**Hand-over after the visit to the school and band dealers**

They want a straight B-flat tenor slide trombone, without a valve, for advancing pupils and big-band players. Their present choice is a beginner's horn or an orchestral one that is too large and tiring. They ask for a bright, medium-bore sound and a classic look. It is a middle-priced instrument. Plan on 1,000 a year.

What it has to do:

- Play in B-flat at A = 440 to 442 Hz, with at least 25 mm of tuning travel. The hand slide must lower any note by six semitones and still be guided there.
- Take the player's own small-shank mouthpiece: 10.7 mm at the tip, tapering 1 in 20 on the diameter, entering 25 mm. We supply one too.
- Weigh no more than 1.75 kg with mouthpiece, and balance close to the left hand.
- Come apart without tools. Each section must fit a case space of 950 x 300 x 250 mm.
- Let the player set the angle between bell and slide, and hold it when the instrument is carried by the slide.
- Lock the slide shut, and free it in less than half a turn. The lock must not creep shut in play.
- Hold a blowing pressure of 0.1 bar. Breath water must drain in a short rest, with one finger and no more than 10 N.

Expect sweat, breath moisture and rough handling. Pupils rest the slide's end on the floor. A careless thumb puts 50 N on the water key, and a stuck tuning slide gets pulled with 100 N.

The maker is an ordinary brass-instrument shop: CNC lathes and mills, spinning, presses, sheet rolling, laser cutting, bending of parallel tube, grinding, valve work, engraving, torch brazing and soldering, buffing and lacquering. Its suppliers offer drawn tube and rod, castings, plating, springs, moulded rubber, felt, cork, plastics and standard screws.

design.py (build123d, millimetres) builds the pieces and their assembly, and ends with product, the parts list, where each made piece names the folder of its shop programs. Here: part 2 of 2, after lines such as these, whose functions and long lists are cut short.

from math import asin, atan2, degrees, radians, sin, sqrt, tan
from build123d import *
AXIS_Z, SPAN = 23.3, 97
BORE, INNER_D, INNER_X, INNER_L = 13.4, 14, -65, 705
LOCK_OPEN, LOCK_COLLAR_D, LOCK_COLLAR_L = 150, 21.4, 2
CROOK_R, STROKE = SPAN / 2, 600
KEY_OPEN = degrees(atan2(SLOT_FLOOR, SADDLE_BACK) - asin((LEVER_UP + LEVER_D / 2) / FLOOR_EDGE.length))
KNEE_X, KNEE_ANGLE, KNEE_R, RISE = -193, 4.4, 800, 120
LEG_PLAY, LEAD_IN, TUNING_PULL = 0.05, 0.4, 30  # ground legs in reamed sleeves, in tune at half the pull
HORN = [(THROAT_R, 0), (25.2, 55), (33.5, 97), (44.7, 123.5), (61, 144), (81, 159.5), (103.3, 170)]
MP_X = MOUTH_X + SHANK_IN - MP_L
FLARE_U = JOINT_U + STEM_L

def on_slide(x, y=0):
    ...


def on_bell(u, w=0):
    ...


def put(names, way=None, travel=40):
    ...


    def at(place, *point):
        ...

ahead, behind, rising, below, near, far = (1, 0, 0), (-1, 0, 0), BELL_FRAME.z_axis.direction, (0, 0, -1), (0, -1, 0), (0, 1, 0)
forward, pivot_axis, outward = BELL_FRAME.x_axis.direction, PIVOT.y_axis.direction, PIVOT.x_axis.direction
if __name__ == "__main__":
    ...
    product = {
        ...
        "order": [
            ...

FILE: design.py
            {"group": "key", "steps": [
                put("Lever-1"), put("Hinge tube-1", below), put("Key cup-1", -outward, 3), put("Pad-1", -outward, 4), put("Key spring-1", -pivot_axis, 10)]},
            {"group": "near grip", "steps": [put("Grip sleeve-2"), put("Slide socket-4", far), put("Lock lug-1", below)]},
            {"group": "outer slide", "steps": [
                put("@far grip"), put("Slide rod-2", near), put("@near grip", near),
                put("Outer tube-1, Outer tube-2", ahead, 110), put("Crook ferrule-1, Crook ferrule-2", ahead), put("Crook-1", ahead), put("@guard", ahead),
                put("Nipple-1", outward), put("Saddle-1", below), put("@key", below), put("Pivot screw-1", -pivot_axis), put("Bumper-1", ahead)]},
            # Each inner tube is soldered before its barrel covers the seam. The lock barrel is turned so that a ring, tight on its collar, stands open
            {"group": "mouthpiece leg", "steps": [
                put("Mouthpiece receiver-1"), put("Slide socket-2", far), put("@inner tube 2", ahead), put("Lock barrel-1", ahead, INNER_L), put("@leadpipe", behind, 240)]},
            put("Tenon-1"), put("Slide socket-1", near), put("@inner tube 1", ahead), put("Cork barrel-1", ahead, INNER_L), put("Slide rod-1", near), put("@mouthpiece leg", near),
            put("Stop washer-1, Stop washer-2", ahead, INNER_L), put("Lock ring-1", ahead, INNER_L),
            # The ring stands open on its collar while the outer slide goes on, and is then turned to lock it
            put("@outer slide", ahead, INNER_L), put("@bell section", behind), put("Mouthpiece-1", behind),
        ],
        "spec": {
            "size": [1150, None, None], "grams": 1500,
            "flows": [{"of": "air", "bar": 0.1, "in": at(on_slide(MP_X + 18, -SPAN)), "out": at(on_bell(FLARE_U + HORN[-4][1], RISE)), "bore": 6}],
            "loads": [{"joint": "water key", "newtons": 50}],
        },
        "show": [
            {"move": {"tuning": TUNING_PULL / 2}, "seconds": 0.7}, {"move": {"lock": LOCK_OPEN}, "seconds": 0.6}, {"move": {"slide": 260}, "seconds": 0.8}, {"move": {"slide": 82}, "seconds": 0.6},
            {"move": {"slide": STROKE}, "seconds": 1.2}, {"move": {"slide": 0}, "seconds": 1.2}, {"move": {"water key": KEY_OPEN}, "seconds": 0.4},
            {"move": {"water key": 0}, "seconds": 0.3}, {"move": {"lock": 0}, "seconds": 0.5},
        ],
    }
